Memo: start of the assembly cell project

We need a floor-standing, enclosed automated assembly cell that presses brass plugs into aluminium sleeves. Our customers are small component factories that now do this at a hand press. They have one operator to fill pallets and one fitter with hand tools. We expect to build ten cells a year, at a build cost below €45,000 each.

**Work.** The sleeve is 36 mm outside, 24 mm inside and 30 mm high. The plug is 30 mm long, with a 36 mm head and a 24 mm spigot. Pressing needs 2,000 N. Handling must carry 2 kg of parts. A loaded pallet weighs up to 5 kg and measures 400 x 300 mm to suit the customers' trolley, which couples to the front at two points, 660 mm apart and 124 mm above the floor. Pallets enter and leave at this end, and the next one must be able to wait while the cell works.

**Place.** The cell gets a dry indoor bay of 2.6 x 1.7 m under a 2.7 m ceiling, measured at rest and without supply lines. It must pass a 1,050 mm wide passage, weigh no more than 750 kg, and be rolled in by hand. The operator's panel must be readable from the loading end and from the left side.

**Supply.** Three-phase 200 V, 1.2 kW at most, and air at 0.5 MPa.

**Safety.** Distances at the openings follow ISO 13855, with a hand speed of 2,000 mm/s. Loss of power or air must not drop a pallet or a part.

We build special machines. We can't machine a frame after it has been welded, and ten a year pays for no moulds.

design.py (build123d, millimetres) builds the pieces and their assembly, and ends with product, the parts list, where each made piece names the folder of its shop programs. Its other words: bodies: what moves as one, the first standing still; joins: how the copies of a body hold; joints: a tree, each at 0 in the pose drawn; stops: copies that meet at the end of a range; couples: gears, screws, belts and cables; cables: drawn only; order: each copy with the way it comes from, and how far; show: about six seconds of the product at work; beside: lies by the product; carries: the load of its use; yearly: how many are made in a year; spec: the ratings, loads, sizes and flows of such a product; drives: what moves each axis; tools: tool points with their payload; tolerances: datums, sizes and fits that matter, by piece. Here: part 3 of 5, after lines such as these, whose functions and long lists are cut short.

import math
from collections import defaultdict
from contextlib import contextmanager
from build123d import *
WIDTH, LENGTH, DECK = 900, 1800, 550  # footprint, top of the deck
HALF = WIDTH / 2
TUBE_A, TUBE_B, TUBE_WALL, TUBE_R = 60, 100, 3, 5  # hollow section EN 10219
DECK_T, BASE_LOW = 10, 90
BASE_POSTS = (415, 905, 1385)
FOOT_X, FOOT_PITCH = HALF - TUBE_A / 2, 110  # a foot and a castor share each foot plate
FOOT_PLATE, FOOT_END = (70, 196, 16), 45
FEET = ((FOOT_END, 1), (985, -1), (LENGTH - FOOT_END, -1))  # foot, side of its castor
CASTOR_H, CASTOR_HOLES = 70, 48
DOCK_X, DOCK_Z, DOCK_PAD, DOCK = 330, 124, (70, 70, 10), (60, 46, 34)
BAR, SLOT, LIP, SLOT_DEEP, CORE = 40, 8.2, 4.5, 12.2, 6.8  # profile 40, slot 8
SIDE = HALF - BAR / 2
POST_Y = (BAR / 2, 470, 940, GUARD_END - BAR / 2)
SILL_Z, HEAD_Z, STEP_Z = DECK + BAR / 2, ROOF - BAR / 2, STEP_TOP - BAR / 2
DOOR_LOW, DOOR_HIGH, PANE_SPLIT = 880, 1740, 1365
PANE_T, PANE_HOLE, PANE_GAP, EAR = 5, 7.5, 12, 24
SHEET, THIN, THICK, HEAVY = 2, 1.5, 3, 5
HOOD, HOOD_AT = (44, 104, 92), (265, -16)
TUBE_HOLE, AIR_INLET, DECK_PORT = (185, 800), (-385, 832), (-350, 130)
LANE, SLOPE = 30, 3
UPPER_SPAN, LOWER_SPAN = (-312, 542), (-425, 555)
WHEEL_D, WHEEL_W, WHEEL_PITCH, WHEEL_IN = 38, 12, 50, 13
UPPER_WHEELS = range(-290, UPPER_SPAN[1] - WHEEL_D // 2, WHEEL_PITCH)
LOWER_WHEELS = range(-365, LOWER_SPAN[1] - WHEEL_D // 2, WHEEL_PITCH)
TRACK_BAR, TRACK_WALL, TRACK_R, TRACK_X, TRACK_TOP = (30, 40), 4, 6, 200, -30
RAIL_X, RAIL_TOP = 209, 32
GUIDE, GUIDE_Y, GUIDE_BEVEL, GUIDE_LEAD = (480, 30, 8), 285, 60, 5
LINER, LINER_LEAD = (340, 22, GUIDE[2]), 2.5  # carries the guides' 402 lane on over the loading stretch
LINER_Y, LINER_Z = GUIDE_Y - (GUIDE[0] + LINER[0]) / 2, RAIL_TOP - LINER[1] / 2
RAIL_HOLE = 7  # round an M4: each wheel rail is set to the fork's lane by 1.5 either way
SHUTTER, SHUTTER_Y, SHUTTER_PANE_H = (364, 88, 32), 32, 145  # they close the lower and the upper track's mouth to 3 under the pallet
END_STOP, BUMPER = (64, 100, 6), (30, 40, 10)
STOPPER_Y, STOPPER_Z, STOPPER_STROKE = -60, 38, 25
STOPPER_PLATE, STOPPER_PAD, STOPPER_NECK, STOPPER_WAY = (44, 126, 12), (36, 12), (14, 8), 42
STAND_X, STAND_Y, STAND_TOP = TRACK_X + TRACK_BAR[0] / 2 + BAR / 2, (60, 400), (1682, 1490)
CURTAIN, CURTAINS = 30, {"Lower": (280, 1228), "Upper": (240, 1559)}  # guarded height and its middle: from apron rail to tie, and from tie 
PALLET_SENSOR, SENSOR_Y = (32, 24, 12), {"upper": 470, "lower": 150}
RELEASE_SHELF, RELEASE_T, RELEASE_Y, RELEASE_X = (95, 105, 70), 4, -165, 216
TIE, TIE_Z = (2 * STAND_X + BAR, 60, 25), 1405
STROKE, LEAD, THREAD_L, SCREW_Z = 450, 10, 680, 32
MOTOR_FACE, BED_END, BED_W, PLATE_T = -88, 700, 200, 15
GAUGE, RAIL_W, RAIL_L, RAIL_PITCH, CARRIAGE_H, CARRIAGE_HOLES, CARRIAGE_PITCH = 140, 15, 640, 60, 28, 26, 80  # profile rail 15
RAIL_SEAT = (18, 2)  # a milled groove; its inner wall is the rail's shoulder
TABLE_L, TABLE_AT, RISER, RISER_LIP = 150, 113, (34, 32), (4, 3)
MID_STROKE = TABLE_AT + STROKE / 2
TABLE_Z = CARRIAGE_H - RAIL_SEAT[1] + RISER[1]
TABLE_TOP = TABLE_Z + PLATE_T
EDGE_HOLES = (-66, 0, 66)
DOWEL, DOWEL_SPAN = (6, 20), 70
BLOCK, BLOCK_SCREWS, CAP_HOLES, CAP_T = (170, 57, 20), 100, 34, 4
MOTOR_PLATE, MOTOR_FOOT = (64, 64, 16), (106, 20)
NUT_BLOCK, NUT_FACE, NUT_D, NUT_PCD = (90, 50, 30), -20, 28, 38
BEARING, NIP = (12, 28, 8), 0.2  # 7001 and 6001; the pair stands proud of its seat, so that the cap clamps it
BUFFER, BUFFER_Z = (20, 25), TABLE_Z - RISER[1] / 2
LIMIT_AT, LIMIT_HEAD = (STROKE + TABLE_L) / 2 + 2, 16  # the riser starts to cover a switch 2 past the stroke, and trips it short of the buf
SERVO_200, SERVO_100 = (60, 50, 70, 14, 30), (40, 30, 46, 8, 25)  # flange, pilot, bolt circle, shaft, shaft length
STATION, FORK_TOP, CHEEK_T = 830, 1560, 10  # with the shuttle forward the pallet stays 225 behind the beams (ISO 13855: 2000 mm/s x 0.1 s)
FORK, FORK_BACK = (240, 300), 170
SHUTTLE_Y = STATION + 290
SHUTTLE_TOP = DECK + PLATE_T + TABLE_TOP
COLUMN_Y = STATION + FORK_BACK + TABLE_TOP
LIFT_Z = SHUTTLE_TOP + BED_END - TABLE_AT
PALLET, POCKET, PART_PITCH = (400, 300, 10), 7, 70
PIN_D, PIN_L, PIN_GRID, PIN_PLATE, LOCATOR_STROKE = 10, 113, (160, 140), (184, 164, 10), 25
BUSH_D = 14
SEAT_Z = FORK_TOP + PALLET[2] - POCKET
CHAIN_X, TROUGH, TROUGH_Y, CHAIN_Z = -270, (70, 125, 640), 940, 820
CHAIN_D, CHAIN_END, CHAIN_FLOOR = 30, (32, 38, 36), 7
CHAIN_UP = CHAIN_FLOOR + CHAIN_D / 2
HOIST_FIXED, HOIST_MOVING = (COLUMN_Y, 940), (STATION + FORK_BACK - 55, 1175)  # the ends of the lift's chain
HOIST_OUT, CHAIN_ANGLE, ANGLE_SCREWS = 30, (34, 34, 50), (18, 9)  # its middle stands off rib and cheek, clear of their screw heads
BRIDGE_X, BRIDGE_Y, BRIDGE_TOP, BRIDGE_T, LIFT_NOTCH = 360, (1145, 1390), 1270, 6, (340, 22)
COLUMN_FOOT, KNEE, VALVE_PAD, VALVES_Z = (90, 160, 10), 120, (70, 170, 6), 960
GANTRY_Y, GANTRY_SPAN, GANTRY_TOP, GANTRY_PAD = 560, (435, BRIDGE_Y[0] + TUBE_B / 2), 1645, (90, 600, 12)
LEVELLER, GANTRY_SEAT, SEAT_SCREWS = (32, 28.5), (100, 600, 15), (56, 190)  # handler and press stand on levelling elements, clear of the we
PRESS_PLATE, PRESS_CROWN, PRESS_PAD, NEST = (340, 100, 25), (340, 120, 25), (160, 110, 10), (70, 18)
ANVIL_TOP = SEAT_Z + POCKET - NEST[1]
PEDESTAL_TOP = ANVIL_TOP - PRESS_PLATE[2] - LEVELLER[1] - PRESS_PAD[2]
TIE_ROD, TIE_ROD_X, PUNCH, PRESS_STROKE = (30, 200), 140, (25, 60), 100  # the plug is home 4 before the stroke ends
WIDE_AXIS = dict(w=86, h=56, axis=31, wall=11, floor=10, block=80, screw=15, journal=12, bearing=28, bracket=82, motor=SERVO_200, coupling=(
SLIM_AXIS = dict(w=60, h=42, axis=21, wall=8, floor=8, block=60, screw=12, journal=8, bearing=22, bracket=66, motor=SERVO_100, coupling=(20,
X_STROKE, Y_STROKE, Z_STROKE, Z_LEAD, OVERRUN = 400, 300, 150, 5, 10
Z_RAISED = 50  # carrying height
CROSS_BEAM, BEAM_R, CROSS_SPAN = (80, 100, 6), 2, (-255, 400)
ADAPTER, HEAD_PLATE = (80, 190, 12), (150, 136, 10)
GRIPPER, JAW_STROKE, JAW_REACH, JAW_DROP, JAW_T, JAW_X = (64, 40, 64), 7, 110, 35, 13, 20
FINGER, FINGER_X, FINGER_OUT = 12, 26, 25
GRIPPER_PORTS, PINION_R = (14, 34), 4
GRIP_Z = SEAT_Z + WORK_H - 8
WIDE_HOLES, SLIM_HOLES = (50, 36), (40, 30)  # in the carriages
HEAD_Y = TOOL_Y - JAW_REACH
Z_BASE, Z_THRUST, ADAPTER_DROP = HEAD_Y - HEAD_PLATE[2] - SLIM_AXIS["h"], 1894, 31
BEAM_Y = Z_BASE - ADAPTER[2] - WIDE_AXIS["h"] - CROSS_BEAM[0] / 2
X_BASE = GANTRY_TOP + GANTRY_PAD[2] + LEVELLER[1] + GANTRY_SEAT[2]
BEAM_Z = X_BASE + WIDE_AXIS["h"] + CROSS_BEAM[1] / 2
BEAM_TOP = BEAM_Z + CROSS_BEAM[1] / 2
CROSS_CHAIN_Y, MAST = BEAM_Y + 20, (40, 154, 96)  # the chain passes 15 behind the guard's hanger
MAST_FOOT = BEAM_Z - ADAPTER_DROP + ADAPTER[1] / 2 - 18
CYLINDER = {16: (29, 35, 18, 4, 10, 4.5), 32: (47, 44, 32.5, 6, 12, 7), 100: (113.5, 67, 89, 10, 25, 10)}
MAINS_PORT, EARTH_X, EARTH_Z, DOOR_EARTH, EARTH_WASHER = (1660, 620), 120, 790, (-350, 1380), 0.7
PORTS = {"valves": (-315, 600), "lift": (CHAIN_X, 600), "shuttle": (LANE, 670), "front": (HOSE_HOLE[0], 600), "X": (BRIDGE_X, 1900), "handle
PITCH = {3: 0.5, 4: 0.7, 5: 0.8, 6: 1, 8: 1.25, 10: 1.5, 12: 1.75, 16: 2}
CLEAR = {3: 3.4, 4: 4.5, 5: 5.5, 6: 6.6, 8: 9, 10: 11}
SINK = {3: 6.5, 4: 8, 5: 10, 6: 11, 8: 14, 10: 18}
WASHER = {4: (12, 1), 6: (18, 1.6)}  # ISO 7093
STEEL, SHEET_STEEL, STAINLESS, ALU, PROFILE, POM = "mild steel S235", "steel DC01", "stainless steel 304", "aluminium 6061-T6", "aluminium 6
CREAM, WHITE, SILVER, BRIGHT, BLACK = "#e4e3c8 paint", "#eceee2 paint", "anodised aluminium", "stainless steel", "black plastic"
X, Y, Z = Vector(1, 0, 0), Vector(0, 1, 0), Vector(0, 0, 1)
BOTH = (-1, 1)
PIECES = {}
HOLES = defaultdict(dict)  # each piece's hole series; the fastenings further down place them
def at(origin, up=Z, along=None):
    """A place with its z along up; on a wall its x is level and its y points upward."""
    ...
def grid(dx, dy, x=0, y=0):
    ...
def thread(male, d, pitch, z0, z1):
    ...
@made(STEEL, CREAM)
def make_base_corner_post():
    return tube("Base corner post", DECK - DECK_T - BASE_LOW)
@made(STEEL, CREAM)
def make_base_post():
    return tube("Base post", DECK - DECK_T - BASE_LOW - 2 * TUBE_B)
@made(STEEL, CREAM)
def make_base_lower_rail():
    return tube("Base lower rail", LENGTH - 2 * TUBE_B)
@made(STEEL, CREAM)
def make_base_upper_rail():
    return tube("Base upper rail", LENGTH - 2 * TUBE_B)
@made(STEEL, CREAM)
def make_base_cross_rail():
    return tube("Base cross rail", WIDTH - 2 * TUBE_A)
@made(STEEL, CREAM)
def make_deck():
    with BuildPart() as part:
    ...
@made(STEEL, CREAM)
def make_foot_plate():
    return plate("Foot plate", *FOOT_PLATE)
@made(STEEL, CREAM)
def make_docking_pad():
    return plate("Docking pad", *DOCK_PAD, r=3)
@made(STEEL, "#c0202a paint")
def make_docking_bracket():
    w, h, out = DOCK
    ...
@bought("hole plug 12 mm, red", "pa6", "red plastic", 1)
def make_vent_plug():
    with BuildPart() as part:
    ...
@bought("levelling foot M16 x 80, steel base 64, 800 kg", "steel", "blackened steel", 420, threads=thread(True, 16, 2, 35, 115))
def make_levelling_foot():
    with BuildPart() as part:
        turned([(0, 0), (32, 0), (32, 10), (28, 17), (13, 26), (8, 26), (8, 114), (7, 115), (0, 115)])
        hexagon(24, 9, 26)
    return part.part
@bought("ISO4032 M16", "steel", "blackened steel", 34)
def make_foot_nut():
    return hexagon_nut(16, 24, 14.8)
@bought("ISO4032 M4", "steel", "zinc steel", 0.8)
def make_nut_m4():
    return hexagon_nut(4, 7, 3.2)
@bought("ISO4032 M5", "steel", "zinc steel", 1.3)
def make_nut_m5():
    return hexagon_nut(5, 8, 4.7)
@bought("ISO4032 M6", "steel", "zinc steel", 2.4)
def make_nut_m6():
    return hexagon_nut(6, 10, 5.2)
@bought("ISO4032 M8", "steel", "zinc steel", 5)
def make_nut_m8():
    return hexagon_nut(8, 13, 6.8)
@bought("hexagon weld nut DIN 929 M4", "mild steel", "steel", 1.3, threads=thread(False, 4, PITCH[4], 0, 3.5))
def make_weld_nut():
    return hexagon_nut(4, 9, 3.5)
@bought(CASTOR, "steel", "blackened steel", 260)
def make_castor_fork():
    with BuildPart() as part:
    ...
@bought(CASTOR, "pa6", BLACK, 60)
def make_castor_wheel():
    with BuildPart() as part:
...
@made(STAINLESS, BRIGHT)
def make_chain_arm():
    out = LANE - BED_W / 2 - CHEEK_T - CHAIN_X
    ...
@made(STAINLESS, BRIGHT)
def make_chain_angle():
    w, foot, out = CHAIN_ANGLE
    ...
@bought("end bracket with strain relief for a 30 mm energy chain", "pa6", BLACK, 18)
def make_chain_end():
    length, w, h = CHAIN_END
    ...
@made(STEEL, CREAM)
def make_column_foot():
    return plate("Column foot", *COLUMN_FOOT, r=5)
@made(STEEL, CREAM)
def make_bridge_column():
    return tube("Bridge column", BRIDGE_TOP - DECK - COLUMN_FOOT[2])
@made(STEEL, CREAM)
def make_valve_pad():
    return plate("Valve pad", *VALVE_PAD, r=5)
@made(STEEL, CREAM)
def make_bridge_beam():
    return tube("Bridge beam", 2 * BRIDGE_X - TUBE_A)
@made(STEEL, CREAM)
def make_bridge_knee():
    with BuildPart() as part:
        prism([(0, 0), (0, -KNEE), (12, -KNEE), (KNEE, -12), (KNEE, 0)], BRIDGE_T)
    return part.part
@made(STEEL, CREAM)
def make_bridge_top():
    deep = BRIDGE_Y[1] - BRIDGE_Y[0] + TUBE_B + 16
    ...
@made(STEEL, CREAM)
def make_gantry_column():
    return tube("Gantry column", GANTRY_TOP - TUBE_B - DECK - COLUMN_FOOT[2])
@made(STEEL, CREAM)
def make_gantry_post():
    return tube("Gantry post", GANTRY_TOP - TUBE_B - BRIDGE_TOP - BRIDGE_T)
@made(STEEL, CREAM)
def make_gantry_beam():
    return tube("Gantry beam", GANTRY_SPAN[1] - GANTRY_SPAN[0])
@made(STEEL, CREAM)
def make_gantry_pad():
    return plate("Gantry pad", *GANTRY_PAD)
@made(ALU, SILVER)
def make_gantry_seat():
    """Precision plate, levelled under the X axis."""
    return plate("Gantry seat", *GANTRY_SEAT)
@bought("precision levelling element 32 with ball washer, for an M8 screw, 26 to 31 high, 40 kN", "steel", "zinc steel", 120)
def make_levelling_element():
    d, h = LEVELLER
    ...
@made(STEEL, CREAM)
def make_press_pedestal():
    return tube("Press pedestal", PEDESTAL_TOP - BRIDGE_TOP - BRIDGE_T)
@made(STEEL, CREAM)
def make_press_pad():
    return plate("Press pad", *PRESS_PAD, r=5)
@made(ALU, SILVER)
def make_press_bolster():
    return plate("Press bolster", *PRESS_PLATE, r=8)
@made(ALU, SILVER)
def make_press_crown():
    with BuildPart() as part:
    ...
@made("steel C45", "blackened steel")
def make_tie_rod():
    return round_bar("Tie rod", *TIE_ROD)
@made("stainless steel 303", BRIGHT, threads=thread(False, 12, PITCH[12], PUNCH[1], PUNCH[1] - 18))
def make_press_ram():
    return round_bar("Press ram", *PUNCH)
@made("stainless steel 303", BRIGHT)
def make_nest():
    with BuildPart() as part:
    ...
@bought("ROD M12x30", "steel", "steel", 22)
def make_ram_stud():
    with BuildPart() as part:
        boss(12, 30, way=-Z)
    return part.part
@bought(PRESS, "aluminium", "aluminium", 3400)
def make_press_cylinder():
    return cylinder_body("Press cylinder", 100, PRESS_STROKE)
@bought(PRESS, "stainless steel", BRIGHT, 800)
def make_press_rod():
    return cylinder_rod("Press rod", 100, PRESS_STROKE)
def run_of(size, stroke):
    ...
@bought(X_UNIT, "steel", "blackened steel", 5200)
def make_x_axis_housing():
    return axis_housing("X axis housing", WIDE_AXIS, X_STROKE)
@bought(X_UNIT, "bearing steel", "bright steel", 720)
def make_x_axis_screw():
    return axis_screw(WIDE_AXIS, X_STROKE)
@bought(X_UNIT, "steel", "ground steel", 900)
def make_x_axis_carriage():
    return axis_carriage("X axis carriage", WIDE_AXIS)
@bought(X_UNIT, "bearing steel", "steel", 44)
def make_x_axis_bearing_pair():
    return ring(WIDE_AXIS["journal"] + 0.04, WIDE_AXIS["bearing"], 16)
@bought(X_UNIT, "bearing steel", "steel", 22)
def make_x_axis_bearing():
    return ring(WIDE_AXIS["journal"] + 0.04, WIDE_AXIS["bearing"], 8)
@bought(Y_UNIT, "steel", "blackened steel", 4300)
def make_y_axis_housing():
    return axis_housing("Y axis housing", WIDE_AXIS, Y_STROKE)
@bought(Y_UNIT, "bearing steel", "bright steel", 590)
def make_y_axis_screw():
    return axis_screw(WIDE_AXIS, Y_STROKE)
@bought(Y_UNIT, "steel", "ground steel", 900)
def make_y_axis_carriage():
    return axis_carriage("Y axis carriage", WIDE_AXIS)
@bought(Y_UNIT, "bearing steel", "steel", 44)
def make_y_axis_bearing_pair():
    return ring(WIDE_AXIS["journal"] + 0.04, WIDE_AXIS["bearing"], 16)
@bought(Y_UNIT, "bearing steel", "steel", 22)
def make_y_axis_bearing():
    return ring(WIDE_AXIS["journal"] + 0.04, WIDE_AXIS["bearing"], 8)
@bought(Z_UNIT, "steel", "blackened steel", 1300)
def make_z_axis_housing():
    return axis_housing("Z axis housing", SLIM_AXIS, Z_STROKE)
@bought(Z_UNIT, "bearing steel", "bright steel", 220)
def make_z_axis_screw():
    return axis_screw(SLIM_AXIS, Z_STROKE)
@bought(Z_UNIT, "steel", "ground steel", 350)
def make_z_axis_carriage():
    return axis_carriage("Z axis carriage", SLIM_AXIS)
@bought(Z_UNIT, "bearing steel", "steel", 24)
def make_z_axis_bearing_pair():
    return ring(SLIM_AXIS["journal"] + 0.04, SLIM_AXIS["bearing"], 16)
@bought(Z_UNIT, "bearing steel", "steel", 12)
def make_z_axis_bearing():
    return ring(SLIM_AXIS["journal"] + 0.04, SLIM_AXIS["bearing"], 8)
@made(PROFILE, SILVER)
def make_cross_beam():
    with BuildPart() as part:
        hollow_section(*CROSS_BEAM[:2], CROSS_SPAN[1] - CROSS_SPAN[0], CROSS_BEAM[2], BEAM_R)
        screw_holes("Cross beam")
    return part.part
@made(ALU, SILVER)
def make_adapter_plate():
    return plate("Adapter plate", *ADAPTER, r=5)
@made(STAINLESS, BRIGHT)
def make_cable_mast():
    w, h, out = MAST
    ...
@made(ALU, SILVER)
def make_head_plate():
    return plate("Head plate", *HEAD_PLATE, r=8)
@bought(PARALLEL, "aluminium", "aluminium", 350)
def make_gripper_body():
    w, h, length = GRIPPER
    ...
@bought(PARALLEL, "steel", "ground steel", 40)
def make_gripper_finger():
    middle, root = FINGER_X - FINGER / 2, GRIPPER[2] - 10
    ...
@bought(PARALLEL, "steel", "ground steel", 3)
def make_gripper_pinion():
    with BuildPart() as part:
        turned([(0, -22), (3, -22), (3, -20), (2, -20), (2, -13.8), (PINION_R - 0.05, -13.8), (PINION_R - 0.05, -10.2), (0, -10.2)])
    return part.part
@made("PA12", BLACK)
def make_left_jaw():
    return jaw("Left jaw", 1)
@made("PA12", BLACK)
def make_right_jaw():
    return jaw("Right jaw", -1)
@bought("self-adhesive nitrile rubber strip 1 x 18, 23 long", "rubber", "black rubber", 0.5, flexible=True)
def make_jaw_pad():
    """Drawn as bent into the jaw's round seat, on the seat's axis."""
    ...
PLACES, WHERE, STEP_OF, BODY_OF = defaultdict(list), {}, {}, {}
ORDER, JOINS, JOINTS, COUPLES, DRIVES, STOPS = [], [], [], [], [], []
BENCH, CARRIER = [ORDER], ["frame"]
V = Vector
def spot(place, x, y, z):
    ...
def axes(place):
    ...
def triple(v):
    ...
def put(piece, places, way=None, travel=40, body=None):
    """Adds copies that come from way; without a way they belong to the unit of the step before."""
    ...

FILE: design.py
def round_corners(copy, *moves):
    """Gives the copy's step several straight moves, from its place outward."""
    step = STEP_OF[copy]
    del step["from"], step["travel"]
    step["path"] = [triple(move) for move in moves]


@contextmanager
def aside(group, way, travel):
    """What is put inside is built on the bench and brought in as one."""
    first = len(WHERE)
    BENCH.append([])
    yield
    steps = BENCH.pop()
    BENCH[-1] += [{"group": group, "steps": steps}, {"put": ["@" + group], "from": triple(way), "travel": travel}]
    STEP_OF.update(dict.fromkeys(list(WHERE)[first:], BENCH[-1][-1]))


@contextmanager
def riding(body):
    CARRIER.append(body)
    yield
    CARRIER.pop()


def join(these, those, how):
    JOINS.extend([a, b, how] for a in (these if isinstance(these, list) else [these]) for b in (those if isinstance(those, list) else [those]))


def joint(name, kind, point, axis, span=None, **more):
    JOINTS.append({"name": name, "type": kind, "on": CARRIER[-1], "moves": name, "at": triple(point), "axis": triple(axis), **({"range": list(span)} if span else {}), **more})


def hole(copy, kind, d, depth, mouth, way):
    """Enters a hole in the series of the copy's piece: plain, sink (flat floor), ream or tap (through), dowel (reamed) or blind (tapped)."""
    back = WHERE[copy].inverse()
    start = spot(back, *mouth)
    way = spot(back, *(mouth + way)) - start
    if kind == "plain" and round(sum(way), 3) < 0:
        start, way = start + way * depth, -way
    HOLES[copy.rpartition("-")[0]][kind, d, *(round(c, 2) for c in (*start, *way))] = kind, d, depth, V(*triple(start)), V(*triple(way))


def hammer_nut(rail, point, up, travel):
    """Turns a nut into the slot under a point of the profile's face."""
    nest = point - up * LIP
    put("Hammer nut", at(nest, up, axes(WHERE[rail])[2]), up, travel)
    BENCH[-1][-1]["turn"] = {"at": triple(nest), "axis": triple(up), "angle": 90}

def screws(size, seats, up, through, into, grip, sink=0, blind=False, head="Cap", slot=False, clear=None, travel=12, wall=None, nut=0):
    """Screws whose heads lie at seats, on the face of through[0]; into lies grip below. In a slot each gets a hammer nut; wall: the head only passes a wall so thick; nut: a nut lies behind sheet so thick."""
    d, length = size
    name = f"{head} screw M{d}x{length}"
    PIECES[name] = {"bought": f"{'ISO4762' if head == 'Cap' else 'ISO7380'} M{d}x{length}"}
    if head == "Washer":
        outside, t = WASHER[d]
        grams = round(0.0062 * (d ** 2 * (length + d) + outside ** 2 * t), 1)
        PIECES[name] = {"bought": f"button head screw M{d} x {length} with a captive {outside} mm washer", "material": "stainless steel", "finish": BRIGHT, "grams": grams, "threads": thread(True, d, PITCH[d], 0, t - length)}
        length -= t
    engaged = length + sink - grip
    for seat in seats:
        for copy in through:
            hole(copy, "plain", clear or CLEAR[d], grip - sink + 2, seat + up * (1 - sink), -up)
        if sink:
            hole(through[0], "sink", SINK[d], wall + 1.5 if wall else sink, seat, -up)
        if slot:
            hammer_nut(into, seat - up * grip, up, travel)
            step = BENCH[-1].pop()
            BENCH[-1].insert(BENCH[-1].index(STEP_OF[through[0]]), step)
        elif nut:
            hole(into, "plain", CLEAR[d], nut, seat - up * grip, -up)
        elif blind:
            hole(into, "blind", d, math.ceil(engaged + 1.5 * PITCH[d]), seat - up * grip, -up)
        elif into:
            hole(into, "tap", d, engaged + (1.5 if "bought" in PIECES[into.rpartition("-")[0]] else 10), seat - up * grip, -up)
    put(name, [at(seat - up * sink, up, Plane((0, 0, 0), z_dir=up).x_dir) for seat in seats], up, max(travel, length + sink + 2), BODY_OF[into or through[0]])
    for seat in seats if nut else []:
        put(f"Nut m{d}", at(seat - up * (grip + nut), -up), -up, 30)


def fasten(copy, points, t, size, into, **how):
    """Screws through a copy along its own z, at points of its face z = t."""
    return screws(size, [spot(WHERE[copy], x, y, t) for x, y in points], axes(WHERE[copy])[2], [copy], into, t, **how)


def mount(piece, place, points, t, size, into, travel=20, **how):
    copy = put(piece, place, axes(place)[2], travel)
    fasten(copy, points, t, size, into, travel=travel, **how)
    return copy


def lugs(height):
    return grid(0, height + 16)


def dowel_holes(copy, points, way, t=0):
    """Reamed from points of a face: through a plate t thick, or blind."""
    for point in points:
        hole(copy, "ream" if t else "dowel", DOWEL[0], t or DOWEL[1] / 2 + 2, point, way)


def dowel(host, points, up, t=0):
    """Dowels pressed half their length into a face of the host."""
    dowel_holes(host, points, -up, t)
    join(put("Dowel", [at(point - up * DOWEL[1] / 2, up) for point in points], up, DOWEL[1] + 2, BODY_OF[host]), host, "press")


def close_dowels(piece, kind):
    """The dowel holes that the machine reams in one set-up are held close, so that each pair enters its mate."""
    return {"features": [{"at": triple(mouth + way * depth / 2), "size": "H7", "position": 0.02} for sort, d, depth, mouth, way in HOLES[piece].values() if (sort, d) == (kind, DOWEL[0])]}


def chain_end(place, host, **how):
    mount("Chain end", place, grid(CHAIN_END[0] / 2, 0), CHAIN_FLOOR, (4, 10), host, sink=4.5, **how)


def level_on(copy, points, t, length, pad, sink):
    """Screws a plate down through levelling elements, which go in before it."""
    feet = put("Levelling element", [at(spot(WHERE[copy], x, y, -LEVELLER[1])) for x, y in points], Z)
    step = BENCH[-1].pop()
    BENCH[-1].insert(BENCH[-1].index(STEP_OF[copy]), step)
    screws((8, length), [WHERE[foot].position + Z * (LEVELLER[1] + t) for foot in feet], Z, [copy], pad, LEVELLER[1] + t, sink)


ON_SLOT, ON_PANE = dict(head="Button", slot=True), dict(head="Washer", slot=True, clear=PANE_HOLE)


def clad(piece, place, t, rails, out=None):
    """A pane or sheet on the slots of the guard; rails: each profile with the points on its face."""
    out = out if out is not None else axes(place)[2]
    return screw_on(put(piece, place, out, 15), t, rails, out)


def screw_on(copy, t, rails, out):
    for rail, points in rails.items():
        screws((6, 16 if t >= PANE_T else 12), [V(p) + out * t for p in points], out, [copy], rail, t, **(ON_PANE if t == PANE_T else ON_SLOT))
    return copy


def grommet(wall, point, out, piece="Grommet"):
    hole(wall, "plain", 30, 2 * DECK_T, point + out * DECK_T, -out)
    join(put(piece, at(point, out), out, 10), wall, "snap")


def gland(piece, wall, t, point, out):
    hole(wall, "plain", 20.4, t, point, -out)
    put(piece, at(point, out), out, 20)
    put("Gland nut", at(point - out * t, -out), -out, 150)


def earth_lug(place, travel=40):
    """A ring terminal on a serrated washer, which bites through the paint."""
    up = axes(place)[2]
    put("Earth washer", place, up, travel)
    return put("Earth lug", place * Pos(0, 0, EARTH_WASHER), up, travel)


def fit_base():
    low, high, inner = BASE_LOW + TUBE_B / 2, DECK - DECK_T - TUBE_B / 2, HALF - TUBE_A
    sides = {}
    for s in BOTH:
        x = s * FOOT_X
        lower = put("Base lower rail", at((x, TUBE_B, low), Y), Z)
        posts = put("Base post", [at((x, y, BASE_LOW + TUBE_B)) for y in BASE_POSTS], Z)
        upper = put("Base upper rail", at((x, TUBE_B, high), Y), Z)
        corners = [put("Base corner post", at((x, y, BASE_LOW)), way) for y, way in ((TUBE_B / 2, -Y), (LENGTH - TUBE_B / 2, Y))]
        join([lower, upper], posts + corners, "weld")
        sides[s] = lower, upper, *corners
    crossing = []
    for y, z, member, s in ((TUBE_A / 2, low, 2, 1), (TUBE_A / 2, high, 2, -1), (LENGTH - TUBE_A / 2, low, 3, 1), (LENGTH - TUBE_A / 2, high, 3, 1), (BASE_POSTS[1], low, 0, 1), (GANTRY_Y, high, 1, 1), (BRIDGE_Y[0], high, 1, 1)):
        crossing.append(put("Base cross rail", at((-s * inner, y, z), X * s), Z))
        join(crossing[-1], [side[member] for side in sides.values()], "weld")
    join(put("Base post", at((0, TUBE_A / 2, BASE_LOW + TUBE_B), Z, Y), -Y), crossing[:2], "weld")
    pads = put("Docking pad", [at((s * DOCK_X, 0, DOCK_Z + 10), -Y) for s in BOTH], -Y)
    join(pads, crossing[0], "weld")
    feet = [(s, y, d) for s in BOTH for y, d in FEET]
    plates = put("Foot plate", [at((s * FOOT_X, y + d * (FOOT_PLATE[1] / 2 - FOOT_END), BASE_LOW), -Z, X * d) for s, y, d in feet], -Z)
    deck = put("Deck", at((0, LENGTH / 2, DECK - DECK_T)), Z)
    join(deck, [sides[-1][1], sides[1][1], crossing[1], crossing[3], *crossing[5:]], "weld")
    grommet(deck, V(*DECK_PORT, DECK), Z, "Deck grommet")
    under = BASE_LOW - FOOT_PLATE[2]
    for foot_plate, (s, y, d) in zip(plates, feet):
        join(foot_plate, sides[s][0], "weld")
        stud = V(s * FOOT_X, y, under)
        hole(foot_plate, "tap", 16, FOOT_PLATE[2], stud, Z)
        if TUBE_B < y < LENGTH - TUBE_B:
            hole(sides[s][0], "plain", 20, 30, stud, Z)
        castor = at(stud + Y * d * FOOT_PITCH, -Z, Y * d)
        fork = put("Castor fork", castor, -Z)
        put("Castor wheel", castor)
        fasten(fork, grid(CASTOR_HOLES, CASTOR_HOLES), 3, (6, 16), foot_plate)
        with aside(f"foot {foot_plate[-1]}", -Z, 50):
            put("Levelling foot", at(stud - Z * under), Z)
            put("Foot nut", at(stud, -Z), Z, 60)
    for s, pad in zip(BOTH, pads):
        mount("Docking bracket", at((s * DOCK_X, -DOCK_PAD[2], DOCK_Z), -Y), grid(0, 24), THICK, (6, 12), pad)
    vent = V(0, 0, BASE_LOW + 22)
    hole(crossing[0], "plain", 12, 10, vent, Y)
    join(put("Vent plug", at(vent, -Y), -Y), crossing[0], "snap")
    return deck


def driven_screw(name, place, height, span, lead, motor, screw, nut, speed, torque):
    """The joints of one ball screw axis; span is counted toward the motor."""
    u = axes(place)[0]
    joint(name, "slide", spot(place, 0, 0, height), -u, span)
    joint(name + " screw", "hinge", spot(place, 0, 0, height), u)
    COUPLES.append({"follows": name + " screw", "drive": name, "ratio": 360 / lead, "between": [screw, nut], "unit": True})
    force = round(0.9 * torque * 2000 * math.pi / lead, -1)
    DRIVES.append({"joint": name, "by": motor, "rated": force, "peak": 3 * force, "speed": speed, "brake": abs(u.Z) > 0.9})


def fit_servo(kind, size, place, host, spindle, clutch, screw):
    u = axes(place)[2]
    motor = [put(kind + " motor", place, -u), put(kind + " rotor", place, body=spindle)]
    pitch = size[2] / math.sqrt(2)
    screws((5, 16) if size is SERVO_200 else (4, 12), [spot(place, x, y, -6) for x, y in grid(pitch, pitch)], -u, motor[:1], host, 6)
    (d, length), (m, shank) = (WIDE_AXIS["coupling"], (4, 12)) if size is SERVO_200 else (SLIM_AXIS["coupling"], (3, 8))
    screws((m, shank), [spot(WHERE[clutch], 0.35 * d, d / 2, z * length) for z in (0.2, 0.8)], axes(WHERE[clutch])[1], [clutch], clutch, d / 2 + 0.5, d / 2 - m, travel=40)
    join(clutch, [screw, motor[1]], "clamp")
    return motor


def fit_screw_axis(name, place, servo, speed):
    """Bed, rails, ball screw, bearings, motor and table of the shuttle or the lift. The rails lie against the bed's shoulders, and all on the screw's line is dowelled."""
    (u, v, w), spindle = axes(place), name + " screw"
    flat = lambda x, y, z=0: at(spot(place, x, y, z), w, u)
    axial = lambda x, s=1, z=SCREW_Z: at(spot(place, x, 0, z), u * s, v * s)
    pair = lambda x, z=0: [spot(place, x, s * DOWEL_SPAN / 2, z) for s in BOTH]
    near, far, seat_z = -BLOCK[2] - NIP, 2 * MID_STROKE + BLOCK[2], -RAIL_SEAT[1]
    stands = [pair(x) for x in (near + BLOCK[2] / 2, far - BLOCK[2] / 2, MOTOR_FACE + MOTOR_PLATE[2] / 2)]
    base = put(name.capitalize() + " bed", place, w)
    dowel(base, sum(stands, []), w, PLATE_T)
    blocks = {}
    for s in BOTH:
        count = RAIL_L // RAIL_PITCH + 1
        mount("Profile rail", flat(MID_STROKE, s * GAUGE / 2, seat_z), [((k - (count - 1) / 2) * RAIL_PITCH, 0) for k in range(count)], 15, (4, 20), base, sink=5.3)
        blocks[s] = put("Rail carriage", [flat(TABLE_AT + e * CARRIAGE_PITCH / 2, s * GAUGE / 2, seat_z) for e in BOTH], -u, 170, name)
    with aside(spindle, w, 70):
        fixed = put("Bearing block", axial(near, z=0), u)
        put("Thrust bearing outer", axial(0, -1), u)
        put("Thrust bearing inner", axial(0, -1), body=spindle)
        cap = put("Bearing cap", axial(0), u, 20)
        screws((4, 12), [spot(axial(0), x, y, CAP_T) for x, y in grid(CAP_HOLES, CAP_HOLES)], u, [cap], fixed, CAP_T + NIP, blind=True)
        screw = put("Ball screw", axial(0), u, 70, spindle)
        seat = axial(TABLE_AT + NUT_FACE)
        nut = put("Ball nut", seat, body=name)
        put("Bearing lock nut", axial(-2 * BEARING[2], -1), -u, body=spindle)
        housing = put("Nut housing", seat, u, THREAD_L, name)
        screws((5, 20), [spot(seat, x, y, -10) for x, y in grid(*[NUT_PCD / math.sqrt(2)] * 2)], -u, [nut], housing, 10, blind=True)
        put("End bearing outer", axial(THREAD_L), u)
        join(put("End bearing inner", axial(THREAD_L), body=spindle), screw, "press")
        join(put("Screw circlip", axial(THREAD_L + BEARING[2] + 0.05), u, 20, spindle), screw, "snap")
        floating = put("Bearing block", axial(far, -1, 0), u)
        for block, way in ((fixed, u), (floating, -u)):  # the risers meet them end on, with 11 of rail to spare
            for buffer in put("Buffer", [WHERE[block] * Pos(s * GAUGE / 2, BUFFER_Z, BLOCK[2]) for s in BOTH], way):
                hole(block, "tap", 6, BLOCK[2], WHERE[buffer].position, -way)
    for block in (fixed, floating):
        screws((8, 70), [spot(WHERE[block], s * BLOCK_SCREWS / 2, BLOCK[1], BLOCK[2] / 2) for s in BOTH], w, [block], base, BLOCK[1])
    bracket = put("Motor plate", axial(MOTOR_FACE, z=0), w)
    screws((6, 30), [spot(WHERE[bracket], s * (MOTOR_FOOT[0] / 2 - 8), MOTOR_FOOT[1], MOTOR_PLATE[2] / 2) for s in BOTH], w, [bracket], base, MOTOR_FOOT[1])
    for block, points in zip((fixed, floating, bracket), stands):
        dowel_holes(block, points, w)
    clutch = put("Coupling", axial(-38, -1), -u, 60, spindle)
    motor = fit_servo(servo, SERVO_200, axial(MOTOR_FACE), bracket, spindle, clutch, screw)
    for e in BOTH:
        mount("Limit switch", flat(MID_STROKE + e * (LIMIT_AT + LIMIT_HEAD / 2), 5 - BED_W / 2), grid(LIMIT_HEAD + 14, 0), 5, (4, 12), base)
    risers = put("Riser", [at(spot(place, TABLE_AT, s * GAUGE / 2, TABLE_Z), -w, u * -s) for s in BOTH], w, body=name)
    master, on_nut = [spot(WHERE[risers[0]], x, 0, 0) for x, _ in grid(CARRIAGE_PITCH, 0)], pair(TABLE_AT + NUT_FACE + NUT_BLOCK[2] / 2, TABLE_Z)
    dowel(risers[0], master, w, RISER[1])  # the other riser finds its place from its rail
    dowel(housing, on_nut, w)
    table = put("Axis table", flat(TABLE_AT, 0, TABLE_Z), w, body=name)
    dowel_holes(table, master + on_nut, w, PLATE_T)
    high = TABLE_TOP - seat_z
    for s, riser in zip(BOTH, risers):
        for block in blocks[s]:
            screws((4, 45), [spot(WHERE[block], x, y, high) for x, y in grid(CARRIAGE_HOLES, CARRIAGE_HOLES)], w, [table, riser], block, high - CARRIAGE_H, 6.2)
    fasten(table, grid(0, DOWEL_SPAN - 22, NUT_FACE + NUT_BLOCK[2] / 2), PLATE_T, (6, 20), housing, sink=6.5, blind=True)
    driven_screw(name, place, SCREW_Z, (-STROKE, 0), LEAD, motor, screw, nut, speed, 0.64)
    return base, table


def fit_cylinder(kind, name, place, way, stroke, bore_d, pulls=False):
    """A compact cylinder with its rod in; its force at 0.5 MPa is rated less a fifth for friction."""
    pair = [put(kind + " cylinder", place, way), put(kind + " rod", place, body=name)]
    joint(name, "slide", place.position, axes(place)[2], (0, stroke))
    area = math.pi * (bore_d ** 2 - pulls * CYLINDER[bore_d][4] ** 2) / 4
    DRIVES.append({"joint": name, "by": pair, "rated": round(0.4 * area), "peak": round(0.5 * area), "speed": 100})
    return pair


def cheeks(piece, y, z):
    return {s: put(piece, at((LANE + s * (BED_W + CHEEK_T) / 2 - CHEEK_T / 2, y, z), X), X * s) for s in BOTH}


def fit_shuttle(deck):
    place = at((LANE, SHUTTLE_Y + TABLE_AT, DECK + PLATE_T), Z, -Y)
    edge = lambda s, y, z: V(LANE + s * (BED_W / 2 + CHEEK_T), y, z)

    def pin(s, cheek, host, points):
        """Reamed through the cheek and blind into the host once the lift stands square."""
        points = [edge(s, y, z) - X * s * CHEEK_T for y, z in points]
        dowel_holes(cheek, points, X * s, CHEEK_T)
        dowel(host, points, X * s)

    def hoist_end(y, z, host):
        """An end of the lift's chain on its angle, so that the links' pins lie across the loop."""
        face = edge(-1, y + CHAIN_UP, z)
        angle = mount("Chain angle", at(face + Y * CHAIN_ANGLE[1], -X, -Z), grid(ANGLE_SCREWS[0], 0, 0, ANGLE_SCREWS[1]), HEAVY, (4, 12), host)
        chain_end(at(face - X * HOIST_OUT, -Y, Z), angle)

    with aside("shuttle", Z, 60):
        base, saddle = fit_screw_axis("shuttle", place, "Servo", 400)
    screws((8, 16), [spot(place, x, s * 40, 0) for x in (-45, 260, 630) for s in BOTH], Z, [base], deck, PLATE_T, 8.5)  # shimmed level on the welded deck; shims not drawn
    with riding("shuttle"):
        with aside("lift", Z, 40):
            column, table = fit_screw_axis("lift", at((LANE, COLUMN_Y, SHUTTLE_TOP + BED_END), -Y, -Z), "Braked servo", 250)
        ribs = cheeks("Column rib", SHUTTLE_Y, SHUTTLE_TOP - PLATE_T)
        for s, rib in ribs.items():
            screws((6, 20), [edge(s, SHUTTLE_Y + e, SHUTTLE_TOP - PLATE_T / 2) for e in EDGE_HOLES], X * s, [rib], saddle, CHEEK_T, blind=True)
            screws((6, 20), [edge(s, COLUMN_Y + PLATE_T / 2, SHUTTLE_TOP + h) for h in (45, 265, 485)], X * s, [rib], column, CHEEK_T, blind=True)
            pin(s, rib, saddle, grid(CARRIAGE_PITCH, 0, SHUTTLE_Y, SHUTTLE_TOP - PLATE_T / 2))
            pin(s, rib, column, grid(0, 330, COLUMN_Y + PLATE_T / 2, SHUTTLE_TOP + 265))
        arm = mount("Chain arm", at(edge(-1, SHUTTLE_Y, CHAIN_Z), -X), grid(24, 0, 0, -40), HEAVY, (5, 12), ribs[-1])
        chain_end(at((CHAIN_X, SHUTTLE_Y, CHAIN_Z), Z, Y), arm)
        hoist_end(*HOIST_FIXED, ribs[-1])
    with riding("lift"):
        arms = cheeks("Fork cheek", STATION + FORK_BACK, FORK_TOP - PLATE_T)
        for s, arm in arms.items():
            screws((6, 20), [edge(s, STATION + FORK_BACK + PLATE_T / 2, LIFT_Z + e) for e in EDGE_HOLES], X * s, [arm], table, CHEEK_T, blind=True)
            pin(s, arm, table, grid(0, CARRIAGE_PITCH, STATION + FORK_BACK + PLATE_T / 2, LIFT_Z))
        hoist_end(*HOIST_MOVING, arms[-1])
        top = V(LANE, STATION, FORK_TOP)
        pins = [top + V(x, y, 0) for x, y in grid(*PIN_GRID)]
        _, length, pitch, _, _, shoulder = CYLINDER[32]
        drop = PLATE_T + length + LOCATOR_STROKE + shoulder
        with aside("fork", Z, 120):
            fork = put("Fork plate", at(top + V(0, FORK_BACK - FORK[1] / 2, -PLATE_T)), Z)
            join(put("Pin bush", [at(p, -Z) for p in pins], Z), fork, "press")
            case, rod = fit_cylinder("Locator", "locator", at(top - Z * PLATE_T, -Z), -Z, LOCATOR_STROKE, 32, pulls=True)
            screws((6, 20), [top + V(x, y, 0) for x, y in grid(pitch, pitch)], Z, [fork], case, PLATE_T, 6.5)
            studs = put("Locating pin", [at(p - Z * drop) for p in pins], -Z, body="locator")
            yoke = put("Pin plate", at(top - Z * drop, -Z), -Z, body="locator")
            fasten(yoke, [(0, 0)], PIN_PLATE[2], (8, 20), rod)
            for p, stud in zip(pins, studs):
                hole(fork, "ream", BUSH_D, PLATE_T, p, -Z)
                screws((5, 20), [p - Z * (drop + PIN_PLATE[2])], -Z, [yoke], stud, PIN_PLATE[2], blind=True)
        for s, arm in arms.items():
            fasten(fork, [(s * (BED_W + CHEEK_T) / 2, y) for y in (-110, 10, 130)], PLATE_T, (5, 20), arm, sink=5.5, blind=True)
        with aside("pallet", Z, 30):
            pallet = put("Pallet", at(top), Z)
            for p in pins:
                hole(pallet, "ream", BUSH_D, PALLET[2], p + Z * PALLET[2], -Z)
            join(put("Pallet bush", [at(p) for p in pins], Z), pallet, "press")
        join(pallet, fork, "rests")
        for piece, row in (("Work cup", CUPS), ("Work cap", CAPS)):
            join(put(piece, [at((LANE + x, STATION + y, SEAT_Z)) for x, y in row], Z), pallet, "rests")
    with aside("chain shelf", -X, 40):
        shelf = put("Chain shelf", at((CHAIN_X, TROUGH_Y, DECK), Z, -X), Z)
        chain_end(at((CHAIN_X, SHUTTLE_Y - STROKE / 2, DECK + TROUGH[1]), Z, Y), shelf, nut=SHEET)
    fasten(shelf, grid(0, TROUGH[2] - 60, -TROUGH[0] / 2 - 22), SHEET, (6, 10), deck)


def fit_bridge(deck):
    floor, top = DECK + COLUMN_FOOT[2], BRIDGE_TOP + BRIDGE_T
    with aside("bridge", Y, 30):
        sheet = put("Bridge top", at((0, sum(BRIDGE_Y) / 2, BRIDGE_TOP)), Z)
        legs = []
        for y in BRIDGE_Y:
            beam = put("Bridge beam", at((TUBE_A / 2 - BRIDGE_X, y, BRIDGE_TOP - TUBE_B / 2), X), -Z)
            join(beam, sheet, "weld")
            for s in BOTH:
                legs.append(put("Bridge column", at((s * BRIDGE_X, y, floor)), X * s))
                join(legs[-1], [beam, sheet], "weld")
                join(put("Bridge knee", at((s * (BRIDGE_X - TUBE_A / 2), y - s * BRIDGE_T / 2, BRIDGE_TOP - TUBE_B), Y * s), -Z), [beam, legs[-1]], "weld")
        seat = put("Valve pad", at((TUBE_A / 2 - BRIDGE_X, BRIDGE_Y[0], VALVES_Z), X), X)
        join(seat, legs[0], "weld")
        post = put("Gantry post", at((BRIDGE_X, BRIDGE_Y[0], top)), Z)
        stool = put("Press pedestal", at((LANE, BRIDGE_Y[0], top), Z, Y), Z)
        join([post, stool], sheet, "weld")
        anvil = put("Press pad", at((LANE, BRIDGE_Y[0], PEDESTAL_TOP)), Z)
        join(anvil, stool, "weld")
        beam = put("Gantry beam", at((BRIDGE_X, GANTRY_SPAN[0], GANTRY_TOP - TUBE_B / 2), Y), Z)
        legs.append(put("Gantry column", at((BRIDGE_X, GANTRY_Y, floor)), -Z))
        pad = put("Gantry pad", at((BRIDGE_X, GANTRY_SPAN[0] + GANTRY_PAD[1] / 2, GANTRY_TOP)), Z)
        join(beam, [post, legs[-1], pad], "weld")
        feet = put("Column foot", [at(WHERE[leg].position - Z * COLUMN_FOOT[2]) for leg in legs], -Z)
    for leg, foot in zip(legs, feet):
        join(foot, leg, "weld")
        fasten(foot, [(s * 22, s * (COLUMN_FOOT[1] / 2 - 15)) for s in BOTH], COLUMN_FOOT[2], (10, 20), deck)
    mount("Bridge manifold", WHERE[seat] * Pos(0, 0, VALVE_PAD[2]), lugs(134), 3, (4, 8), seat)
    return anvil, pad


def fit_press(pad):
    centre, t = V(LANE, BRIDGE_Y[0], ANVIL_TOP), PRESS_PLATE[2]
    under = centre + Z * TIE_ROD[1]
    _, length, pitch, _, _, shoulder = CYLINDER[100]
    with aside("press", Z, 30):
        bolster = put("Press bolster", at(centre - Z * t), Z)
        mount("Nest", at(centre), grid(NEST[0] - 17, 0), NEST[1], (5, 20), bolster, sink=6, blind=True)
        rods = put("Tie rod", [at(centre + X * s * TIE_ROD_X) for s in BOTH], Z)
        crown = put("Press crown", at(under), Z)
        for s, rod in zip(BOTH, rods):
            screws((10, 40), [centre + V(s * TIE_ROD_X, 0, -t)], -Z, [bolster], rod, t, blind=True)
            fasten(crown, [(s * TIE_ROD_X, 0)], t, (10, 40), rod, blind=True)
        case, rod = fit_cylinder("Press", "press", at(under + Z * (t + length + PRESS_STROKE), -Z), Z, PRESS_STROKE, 100)
        screws((10, 40), [under + V(x, y, 0) for x, y in grid(pitch, pitch)], -Z, [crown], case, t)
        end = under + Z * (t - shoulder)
        put("Ram stud", at(end + Z * 15), -Z, body="press")
        hole(rod, "tap", 12, 15, end, Z)
        hole(put("Press ram", at(end - Z * PUNCH[1]), -Z, body="press"), "blind", 12, 18, end, -Z)
    level_on(bolster, grid(PRESS_PAD[0] - 40, PRESS_PAD[1] - 40), t, 55, pad, 9)


def fit_unit_axis(letter, size, stroke, place, drawn, host, stations, speed):
    """A bought axis with its coupling and motor; drawn: how far the carriage stands from the motor's end of the stroke."""
    (u, v, w), name, wide = axes(place), "handler " + letter, size is WIDE_AXIS
    axial = lambda x, s=1: at(spot(place, x, 0, size["axis"]), u * s, v * s)
    with aside(name, w, 30):
        housing = put(letter + " axis housing", place, w)
        screw = put(letter + " axis screw", axial(0), body=name + " screw")
        carriage = put(letter + " axis carriage", place * Pos(OVERRUN + size["block"] / 2 + drawn, 0, 0), body=name)
        put(letter + " axis bearing pair", axial(-18))
        put(letter + " axis bearing", axial(run_of(size, stroke) + 2))
        gap = size["motor"][4] + 2 - size["bracket"]
        clutch = put("Coupling" if wide else "Small coupling", axial(gap + size["coupling"][1] / 2, -1), -u, 60, name + " screw")
        motor = fit_servo("Servo" if wide else "Small servo", size["motor"], axial(-size["bracket"]), housing, name + " screw", clutch, screw)
    fasten(housing, [(x, s * size["w"] / 4) for x in stations for s in BOTH], size["floor"], (6 if wide else 5, 12), host, sink=6.5 if wide else 5.5, travel=80)
    driven_screw(name, place, size["axis"], (drawn - stroke, drawn), LEAD if wide else Z_LEAD, motor, screw, carriage, speed, 0.64 if wide else 0.32)
    return carriage


def fit_handler(pad):
    reach_x, reach_y = run_of(WIDE_AXIS, X_STROKE), run_of(WIDE_AXIS, Y_STROKE)
    spread = lambda run: (40, 130, run - 130, run - 40)
    ledge, middle = (GANTRY_SEAT[0] - GANTRY_PAD[0]) / 2, WHERE[pad].position.Y
    seat = put("Gantry seat", at((BRIDGE_X - ledge, middle, X_BASE - GANTRY_SEAT[2])), Z)
    level_on(seat, [(ledge + s * SEAT_SCREWS[0] / 2, k * SEAT_SCREWS[1]) for s in BOTH for k in (-1, 0, 1)], GANTRY_SEAT[2], 45, pad, 8.5)
    dowel(seat, [V(BRIDGE_X - (WIDE_AXIS["w"] + DOWEL[0]) / 2, middle + s * 240, X_BASE) for s in BOTH], Z, GANTRY_SEAT[2])  # the rail's reference edge lies against them
    carriage = fit_unit_axis("X", WIDE_AXIS, X_STROKE, at((BRIDGE_X, BEAM_Y + reach_x / 2, X_BASE), Z, -Y), X_STROKE / 2, seat, spread(reach_x), 400)
    with riding("handler X"):
        beam = put("Cross beam", at((CROSS_SPAN[0], BEAM_Y, BEAM_Z), X), Z)
        screws((6, 16), [spot(WHERE[carriage], x, y, WIDE_AXIS["h"] + CROSS_BEAM[1]) for x, y in grid(*WIDE_HOLES)], Z, [beam], carriage, CROSS_BEAM[1], CROSS_BEAM[1] - CROSS_BEAM[2], wall=CROSS_BEAM[2])
        carriage = fit_unit_axis("Y", WIDE_AXIS, Y_STROKE, at((LANE - reach_y / 2, BEAM_Y + CROSS_BEAM[0] / 2, BEAM_Z), Y, X), Y_STROKE / 2, beam, spread(reach_y), 400)
        chain_end(at((PORTS["handler"][0], BEAM_Y - 22, BEAM_TOP), Z, Y), beam)
        chain_end(at((LANE, CROSS_CHAIN_Y, BEAM_TOP)), beam)
    with riding("handler Y"):
        with aside("adapter", Y, 30):
            adapter = put("Adapter plate", at((LANE, Z_BASE - ADAPTER[2], BEAM_Z - ADAPTER_DROP), Y), Y)
            mast = mount("Cable mast", at((LANE, Z_BASE - ADAPTER[2], MAST_FOOT), -Y), grid(14, 0, 0, 9), HEAVY, (4, 12), adapter)
            chain_end(at((LANE, CROSS_CHAIN_Y, MAST_FOOT + MAST[1])), mast)
        fasten(adapter, grid(*WIDE_HOLES, 0, ADAPTER_DROP), ADAPTER[2], (6, 16), carriage, sink=6.5)
        carriage = fit_unit_axis("Z", SLIM_AXIS, Z_STROKE, at((LANE, Z_BASE, Z_THRUST), Y, -Z), Z_STROKE - Z_RAISED, adapter, (40, 200), 200)
    with riding("handler Z"):
        level = GRIP_Z + Z_RAISED + JAW_DROP
        with aside("gripper head", Y, 30):
            head = put("Head plate", at((LANE, HEAD_Y - HEAD_PLATE[2], level + (HEAD_PLATE[1] - GRIPPER[1]) / 2 - 2), Y), Y)
            for s, name in zip(BOTH, ("cup gripper", "cap gripper")):
                place = at((LANE + s * PART_PITCH / 2, HEAD_Y, level), Y)
                with aside(name, Y, 30):
                    case = put("Gripper body", place, Y)
                    fingers = [put("Gripper finger", place * Rot(0, 0, turn), body=body) for turn, body in ((0, name), (180, name + " mate"))]
                    pinion = put("Gripper pinion", place * Pos(0, 0, GRIPPER[2]), body=name + " pinion")
                    joint(name + " pinion", "hinge", place.position, Y)
                    for e, piece, finger in zip((1, -1), ("Left jaw", "Right jaw"), fingers):
                        claw = put(piece, place, Y, body=BODY_OF[finger])
                        screws((4, 10), [spot(place, e * (JAW_X + JAW_T), 0, GRIPPER[2] + z) for z in (9, 20)], X * -e, [claw], finger, JAW_X + JAW_T - FINGER_X, 4)
                        join(put("Jaw pad", place * at((e * 5, -JAW_DROP - 7, JAW_REACH), Y, X * e), X * e, 10, BODY_OF[finger]), claw, "glue")
                        joint(BODY_OF[finger], "slide", spot(place, 0, 0, GRIPPER[2]), X * e, (0, JAW_STROKE))
                screws((5, 20), [spot(place, e * 22, 0, -HEAD_PLATE[2]) for e in BOTH], -Y, [head], case, HEAD_PLATE[2])
                COUPLES.append({"follows": name + " pinion", "drive": name, "ratio": math.degrees(1 / PINION_R), "between": [pinion, fingers[0]], "unit": True})
                COUPLES.append({"follows": name + " mate", "drive": name + " pinion", "ratio": math.radians(PINION_R), "between": [fingers[1], pinion], "unit": True})
                DRIVES.append({"joint": name, "by": [case, fingers[0]], "rated": 322, "peak": 402, "speed": 50})
        screws((5, 20), [spot(WHERE[carriage], x, y, SLIM_AXIS["h"] + HEAD_PLATE[2]) for x, y in grid(*SLIM_HOLES)], Y, [head], carriage, HEAD_PLATE[2])


def butt(host, rail, point, out):
    """One M8 through the host profile, whose middle is at point, into the core of the rail."""
    screws((8, 45), [V(point) + out * BAR / 2], out, [host], rail, BAR, SLOT_DEEP, wall=LIP)


def brace(corner, a, rail_a, b, rail_b):
    """A corner bracket whose legs run from the corner along a and b."""
    bracket = put("Corner bracket", at(corner, a.cross(b), a), (a + b).normalized(), 15)
    for run, out, rail in ((a, b, rail_a), (b, a, rail_b)):
        slotted = PIECES[rail.rpartition("-")[0]]["material"] == PROFILE
        screws((6, 16 if slotted else 12), [V(corner) + run * BAR / 2 + out * 5], out, [bracket], rail, 5, travel=70, head="Button", slot=slotted)


def fit_stands(deck):
    posts = {}
    for s in BOTH:
        x = LANE + s * STAND_X
        with aside(f"track stand {len(posts) + 1}", Z, 30):
            sill = put("Stand sill", at((x, STAND_Y[0] + BAR / 2, SILL_Z), Y), Z)
            posts[s] = [put(piece, at((x, y, DECK)), Y * e) for piece, y, e in zip(("Stand front post", "Stand rear post"), STAND_Y, BOTH)]
            for post, y, e in zip(posts[s], STAND_Y, BOTH):
                butt(post, sill, (x, y, SILL_Z), Y * e)
        bolt_sill(sill, [(x, STAND_Y[0] + 70), (x, STAND_Y[1] - 70)], deck)
        brace((x + s * BAR / 2, STAND_Y[1], DECK), X * s, deck, Z, posts[s][1])
    return posts


def bolt_sill(sill, points, deck):
    screws((6, 35), [V(x, y, DECK + BAR) for x, y in points], Z, [sill], deck, BAR, SLOT_DEEP, wall=LIP)


def fit_stopper(name, track, s, bar):
    out, (_, along, _) = X * s, axes(track)
    t = STOPPER_PLATE[2]
    back = TRACK_X + TRACK_BAR[0] / 2 + t
    _, length, pitch, _, _, shoulder = CYLINDER[16]
    axial = lambda x, z=STOPPER_Z: at(spot(track, s * x, STOPPER_Y, z), -out, along * -s)
    with aside(name, out, 30):
        bracket = put("Stopper plate", axial(back, STOPPER_MIDDLE), out)
        case, rod = fit_cylinder("Stopper", name, axial(back + length + STOPPER_STROKE), out, STOPPER_STROKE, 16)
        fasten(bracket, grid(pitch, pitch, 0, STOPPER_Z - STOPPER_MIDDLE), t, (4, 16), case, sink=4.5)
        face = axial(back - shoulder - STOPPER_PAD[1]).position
        screws((4, 12), [face], -out, [put("Stopper pad", at(face, out), -out, 20, name)], rod, STOPPER_PAD[1], 4.5)
    screws((4, 16), [spot(axial(back, TRACK_TOP - TRACK_BAR[1] / 2), x, y, 0) for x, y in grid(30, 16)], out, [bracket], bar, t)


def fit_track(level, track, span, wheels, posts, low_end):
    """Two bars with their wheel rails; low_end: -1 if the pallet rolls outward, 1 if inward."""
    _, along, up = axes(track)
    face, middle, bars = TRACK_X - TRACK_BAR[0] / 2, TRACK_TOP - TRACK_BAR[1] / 2, {}
    for s, side in zip(BOTH, ("left", "right")):
        name, inward = f"{level} {side}", X * -s
        end = lambda e, z: at(spot(track, s * TRACK_X, span[e > 0], z), along * e, X * -e)
        with aside(name + " bar", inward, 30):
            bar = put(name.capitalize() + " bar", at(spot(track, s * TRACK_X, span[0], middle), along, -X), Z)
            stop = put("End stop", end(low_end, TRACK_TOP - TRACK_BAR[1] + END_STOP[1] / 2), along * low_end)
            join([stop, put("Bar cap", end(-low_end, middle), along * -low_end)], bar, "weld")
            mount("Stop block", WHERE[stop] * Pos(0, (END_STOP[1] - BUMPER[1]) / 2, 0) * Rot(0, 180, 0), grid(0, 14, 0, -6), BUMPER[2], (4, 10), stop, sink=5)
        screws((6, 14), [spot(track, s * face, (y - z * up.Y) / along.Y, z) for y in STAND_Y for z in (middle - 8, middle + 8)], inward, [bar], posts[s][0], TRACK_BAR[0], TRACK_BAR[0] - TRACK_WALL, slot=True, wall=TRACK_WALL)
        if s < 0:
            mount("Pallet sensor", at(spot(track, -face, SENSOR_Y[level], middle), X, along), grid(22, 0), PALLET_SENSOR[2], (4, 16), bar)
        rail = mount(name.capitalize() + " wheel rail", track * Pos(s * (RAIL_X + HEAVY), sum(span) / 2, TRACK_TOP), [(-s * 19, y + WHEEL_PITCH / 2 - sum(span) / 2) for y in (*wheels[:-4:4], wheels[-2])], HEAVY, (4, 12), bar, head="Washer", clear=RAIL_HOLE)
        if low_end > 0:
            mount(side.capitalize() + " lane liner", at(spot(track, s * RAIL_X, LINER_Y, LINER_Z), inward, along * -s), [(x, 8 - LINER[1] / 2) for x in (-140, 0, 140)], LINER[2], (4, 8), rail, sink=4.5)
        seats = [(k, at(spot(track, s * RAIL_X, y, 0), inward)) for k, y in enumerate(wheels, 1)]
        for stud, wheel, row in (("Wheel stud", "Track wheel", seats[::2]), ("Brake wheel stud", "Brake wheel", seats[1::2])):
            put(stud, [seat for _, seat in row], inward)
            for k, seat in row:
                hole(rail, "tap", 5, 2 * HEAVY, seat.position, -inward)
                put(wheel, seat, body=f"{name} wheel {k}")
                joint(f"{name} wheel {k}", "hinge", seat.position, X * -low_end)
        mount("Side guide", at(spot(track, s * RAIL_X, GUIDE_Y, WHEEL_D / 2 + 1 + GUIDE[1] / 2), inward, along * -s), [(x, 6 - GUIDE[1] / 2) for x in (-180, 0, 180)], GUIDE[2], (4, 8), rail, sink=4.5)
        for y in (-265, -213, -139) if name == "lower left" else ():  # spare holes in the outer wall
            hole(bar, "sink", 12, TRACK_WALL + 1.5, spot(track, -face - TRACK_BAR[0], y, middle - 6), X)
        if name != "upper right":
            fit_stopper(name + " stopper", track, s, bar)
        bars[s] = bar
    return bars


def fit_tracks(deck):
    posts = fit_stands(deck)
    bars = fit_track("lower", LOWER, LOWER_SPAN, LOWER_WHEELS, posts, -1)
    fit_track("upper", UPPER, UPPER_SPAN, UPPER_WHEELS, posts, 1)
    (_, along, up), (out, high, _) = axes(LOWER), RELEASE_SHELF
    shutter = put("Track shutter", LOWER * Pos(0, SHUTTER_Y, TRACK_TOP - TRACK_BAR[1] - SHEET) * Rot(0, 0, 180), -up)
    round_corners(shutter, up * -(SHUTTER[1] + 4), along * -600)
    for s, bar in bars.items():
        screws((4, 8), [spot(WHERE[shutter], -s * TRACK_X, 11 - SHUTTER[2], 0)], -up, [shutter], bar, SHEET, head="Button")
    shelf = mount("Release bracket", at(spot(LOWER, TRACK_X + TRACK_BAR[0] / 2, RELEASE_Y, TRACK_TOP - TRACK_BAR[1] + 4), X, along), grid(44, 0, 0, TRACK_BAR[1] / 2 - 4), RELEASE_T, (4, 8), bars[1])
    stop = put("Station stop", at(spot(WHERE[shelf], 0, high, out - 36), up, X), up)
    screws((4, 12), [spot(WHERE[stop], 0, s * 20, -RELEASE_T) for s in BOTH], -up, [shelf], stop, RELEASE_T)
    face = STAND_Y[0] - BAR / 2
    tie = clad("Track tie", at((LANE, face, TIE_Z), -Y), SHEET, {posts[s][0]: [(LANE + s * STAND_X, face, TIE_Z)] for s in BOTH})
    low = 15 - SHUTTER_PANE_H / 2
    mount("Shutter pane", at((LANE, face, TIE_Z - low), Y), [(x, low) for x in (-140, 0, 140)], PANE_T, (6, 16), tie, head="Washer", clear=PANE_HOLE, nut=SHEET)
    for level, (high, z) in CURTAINS.items():
        for s in BOTH:
            mount(level + " light curtain", at((LANE + s * (STAND_X + BAR / 2), STAND_Y[0], z), X * s, -Y), curtain_brackets(high), 3, (6, 12), posts[s][0], 60, **ON_SLOT)
    cap = STAND_TOP[0] + SHEET
    screws((8, 16), [V(LANE + STAND_X, STAND_Y[0], cap)], Z, [put("Sensor hood", at((*HOOD_AT, cap), Y), Z)], posts[1][0], SHEET)


def fit_side_frame(s, deck):
    x, left = s * SIDE, s < 0
    with aside("left guard frame" if left else "right guard frame", X * s, 60):
        sill = put("Side sill", at((x, BAR, SILL_Z), Y), Z)
        middle = [put(piece, at((x, y, DECK + BAR)), Z) for piece, y in zip(("Step post" if left else "Middle post", "Middle post"), POST_Y[1:3])]
        head = put("Left head rail" if left else "Right head rail", at((x, POST_Y[left] + BAR / 2, HEAD_Z), Y), Z)
        levels = (DOOR_LOW, DOOR_HIGH, STEP_Z) if left else ()
        rails = put("Bay rail", [at((x, BAR, z), Y) for z in levels], -Y) if left else []
        posts = [put("Front left post" if left else "Front right post", at((x, POST_Y[0], DECK)), -Y), *middle, put("Rear post", at((x, POST_Y[3], DECK)), Y)]
        for k in (1, 2):
            butt(sill, posts[k], (x, POST_Y[k], SILL_Z), -Z)
        for k in range(1 + left, 3):
            butt(head, posts[k], (x, POST_Y[k], HEAD_Z), Z)
        for k, rail, z, out in ((0, sill, SILL_Z, -Y), (3, sill, SILL_Z, Y), (left, head, HEAD_Z, -Y), (3, head, HEAD_Z, Y)):
            butt(posts[k], rail, (x, POST_Y[k], z), out)
        for rail, z in zip(rails, levels):
            butt(posts[1], rail, (x, POST_Y[1], z), Y)
            if z < STEP_Z:
                butt(posts[0], rail, (x, POST_Y[0], z), -Y)
            else:
                brace((x, BAR, z - BAR / 2), Y, rail, -Z, posts[0])
    bolt_sill(sill, [(x, y) for y in (120, 560, 860, 1260)], deck)
    return posts, head, rails
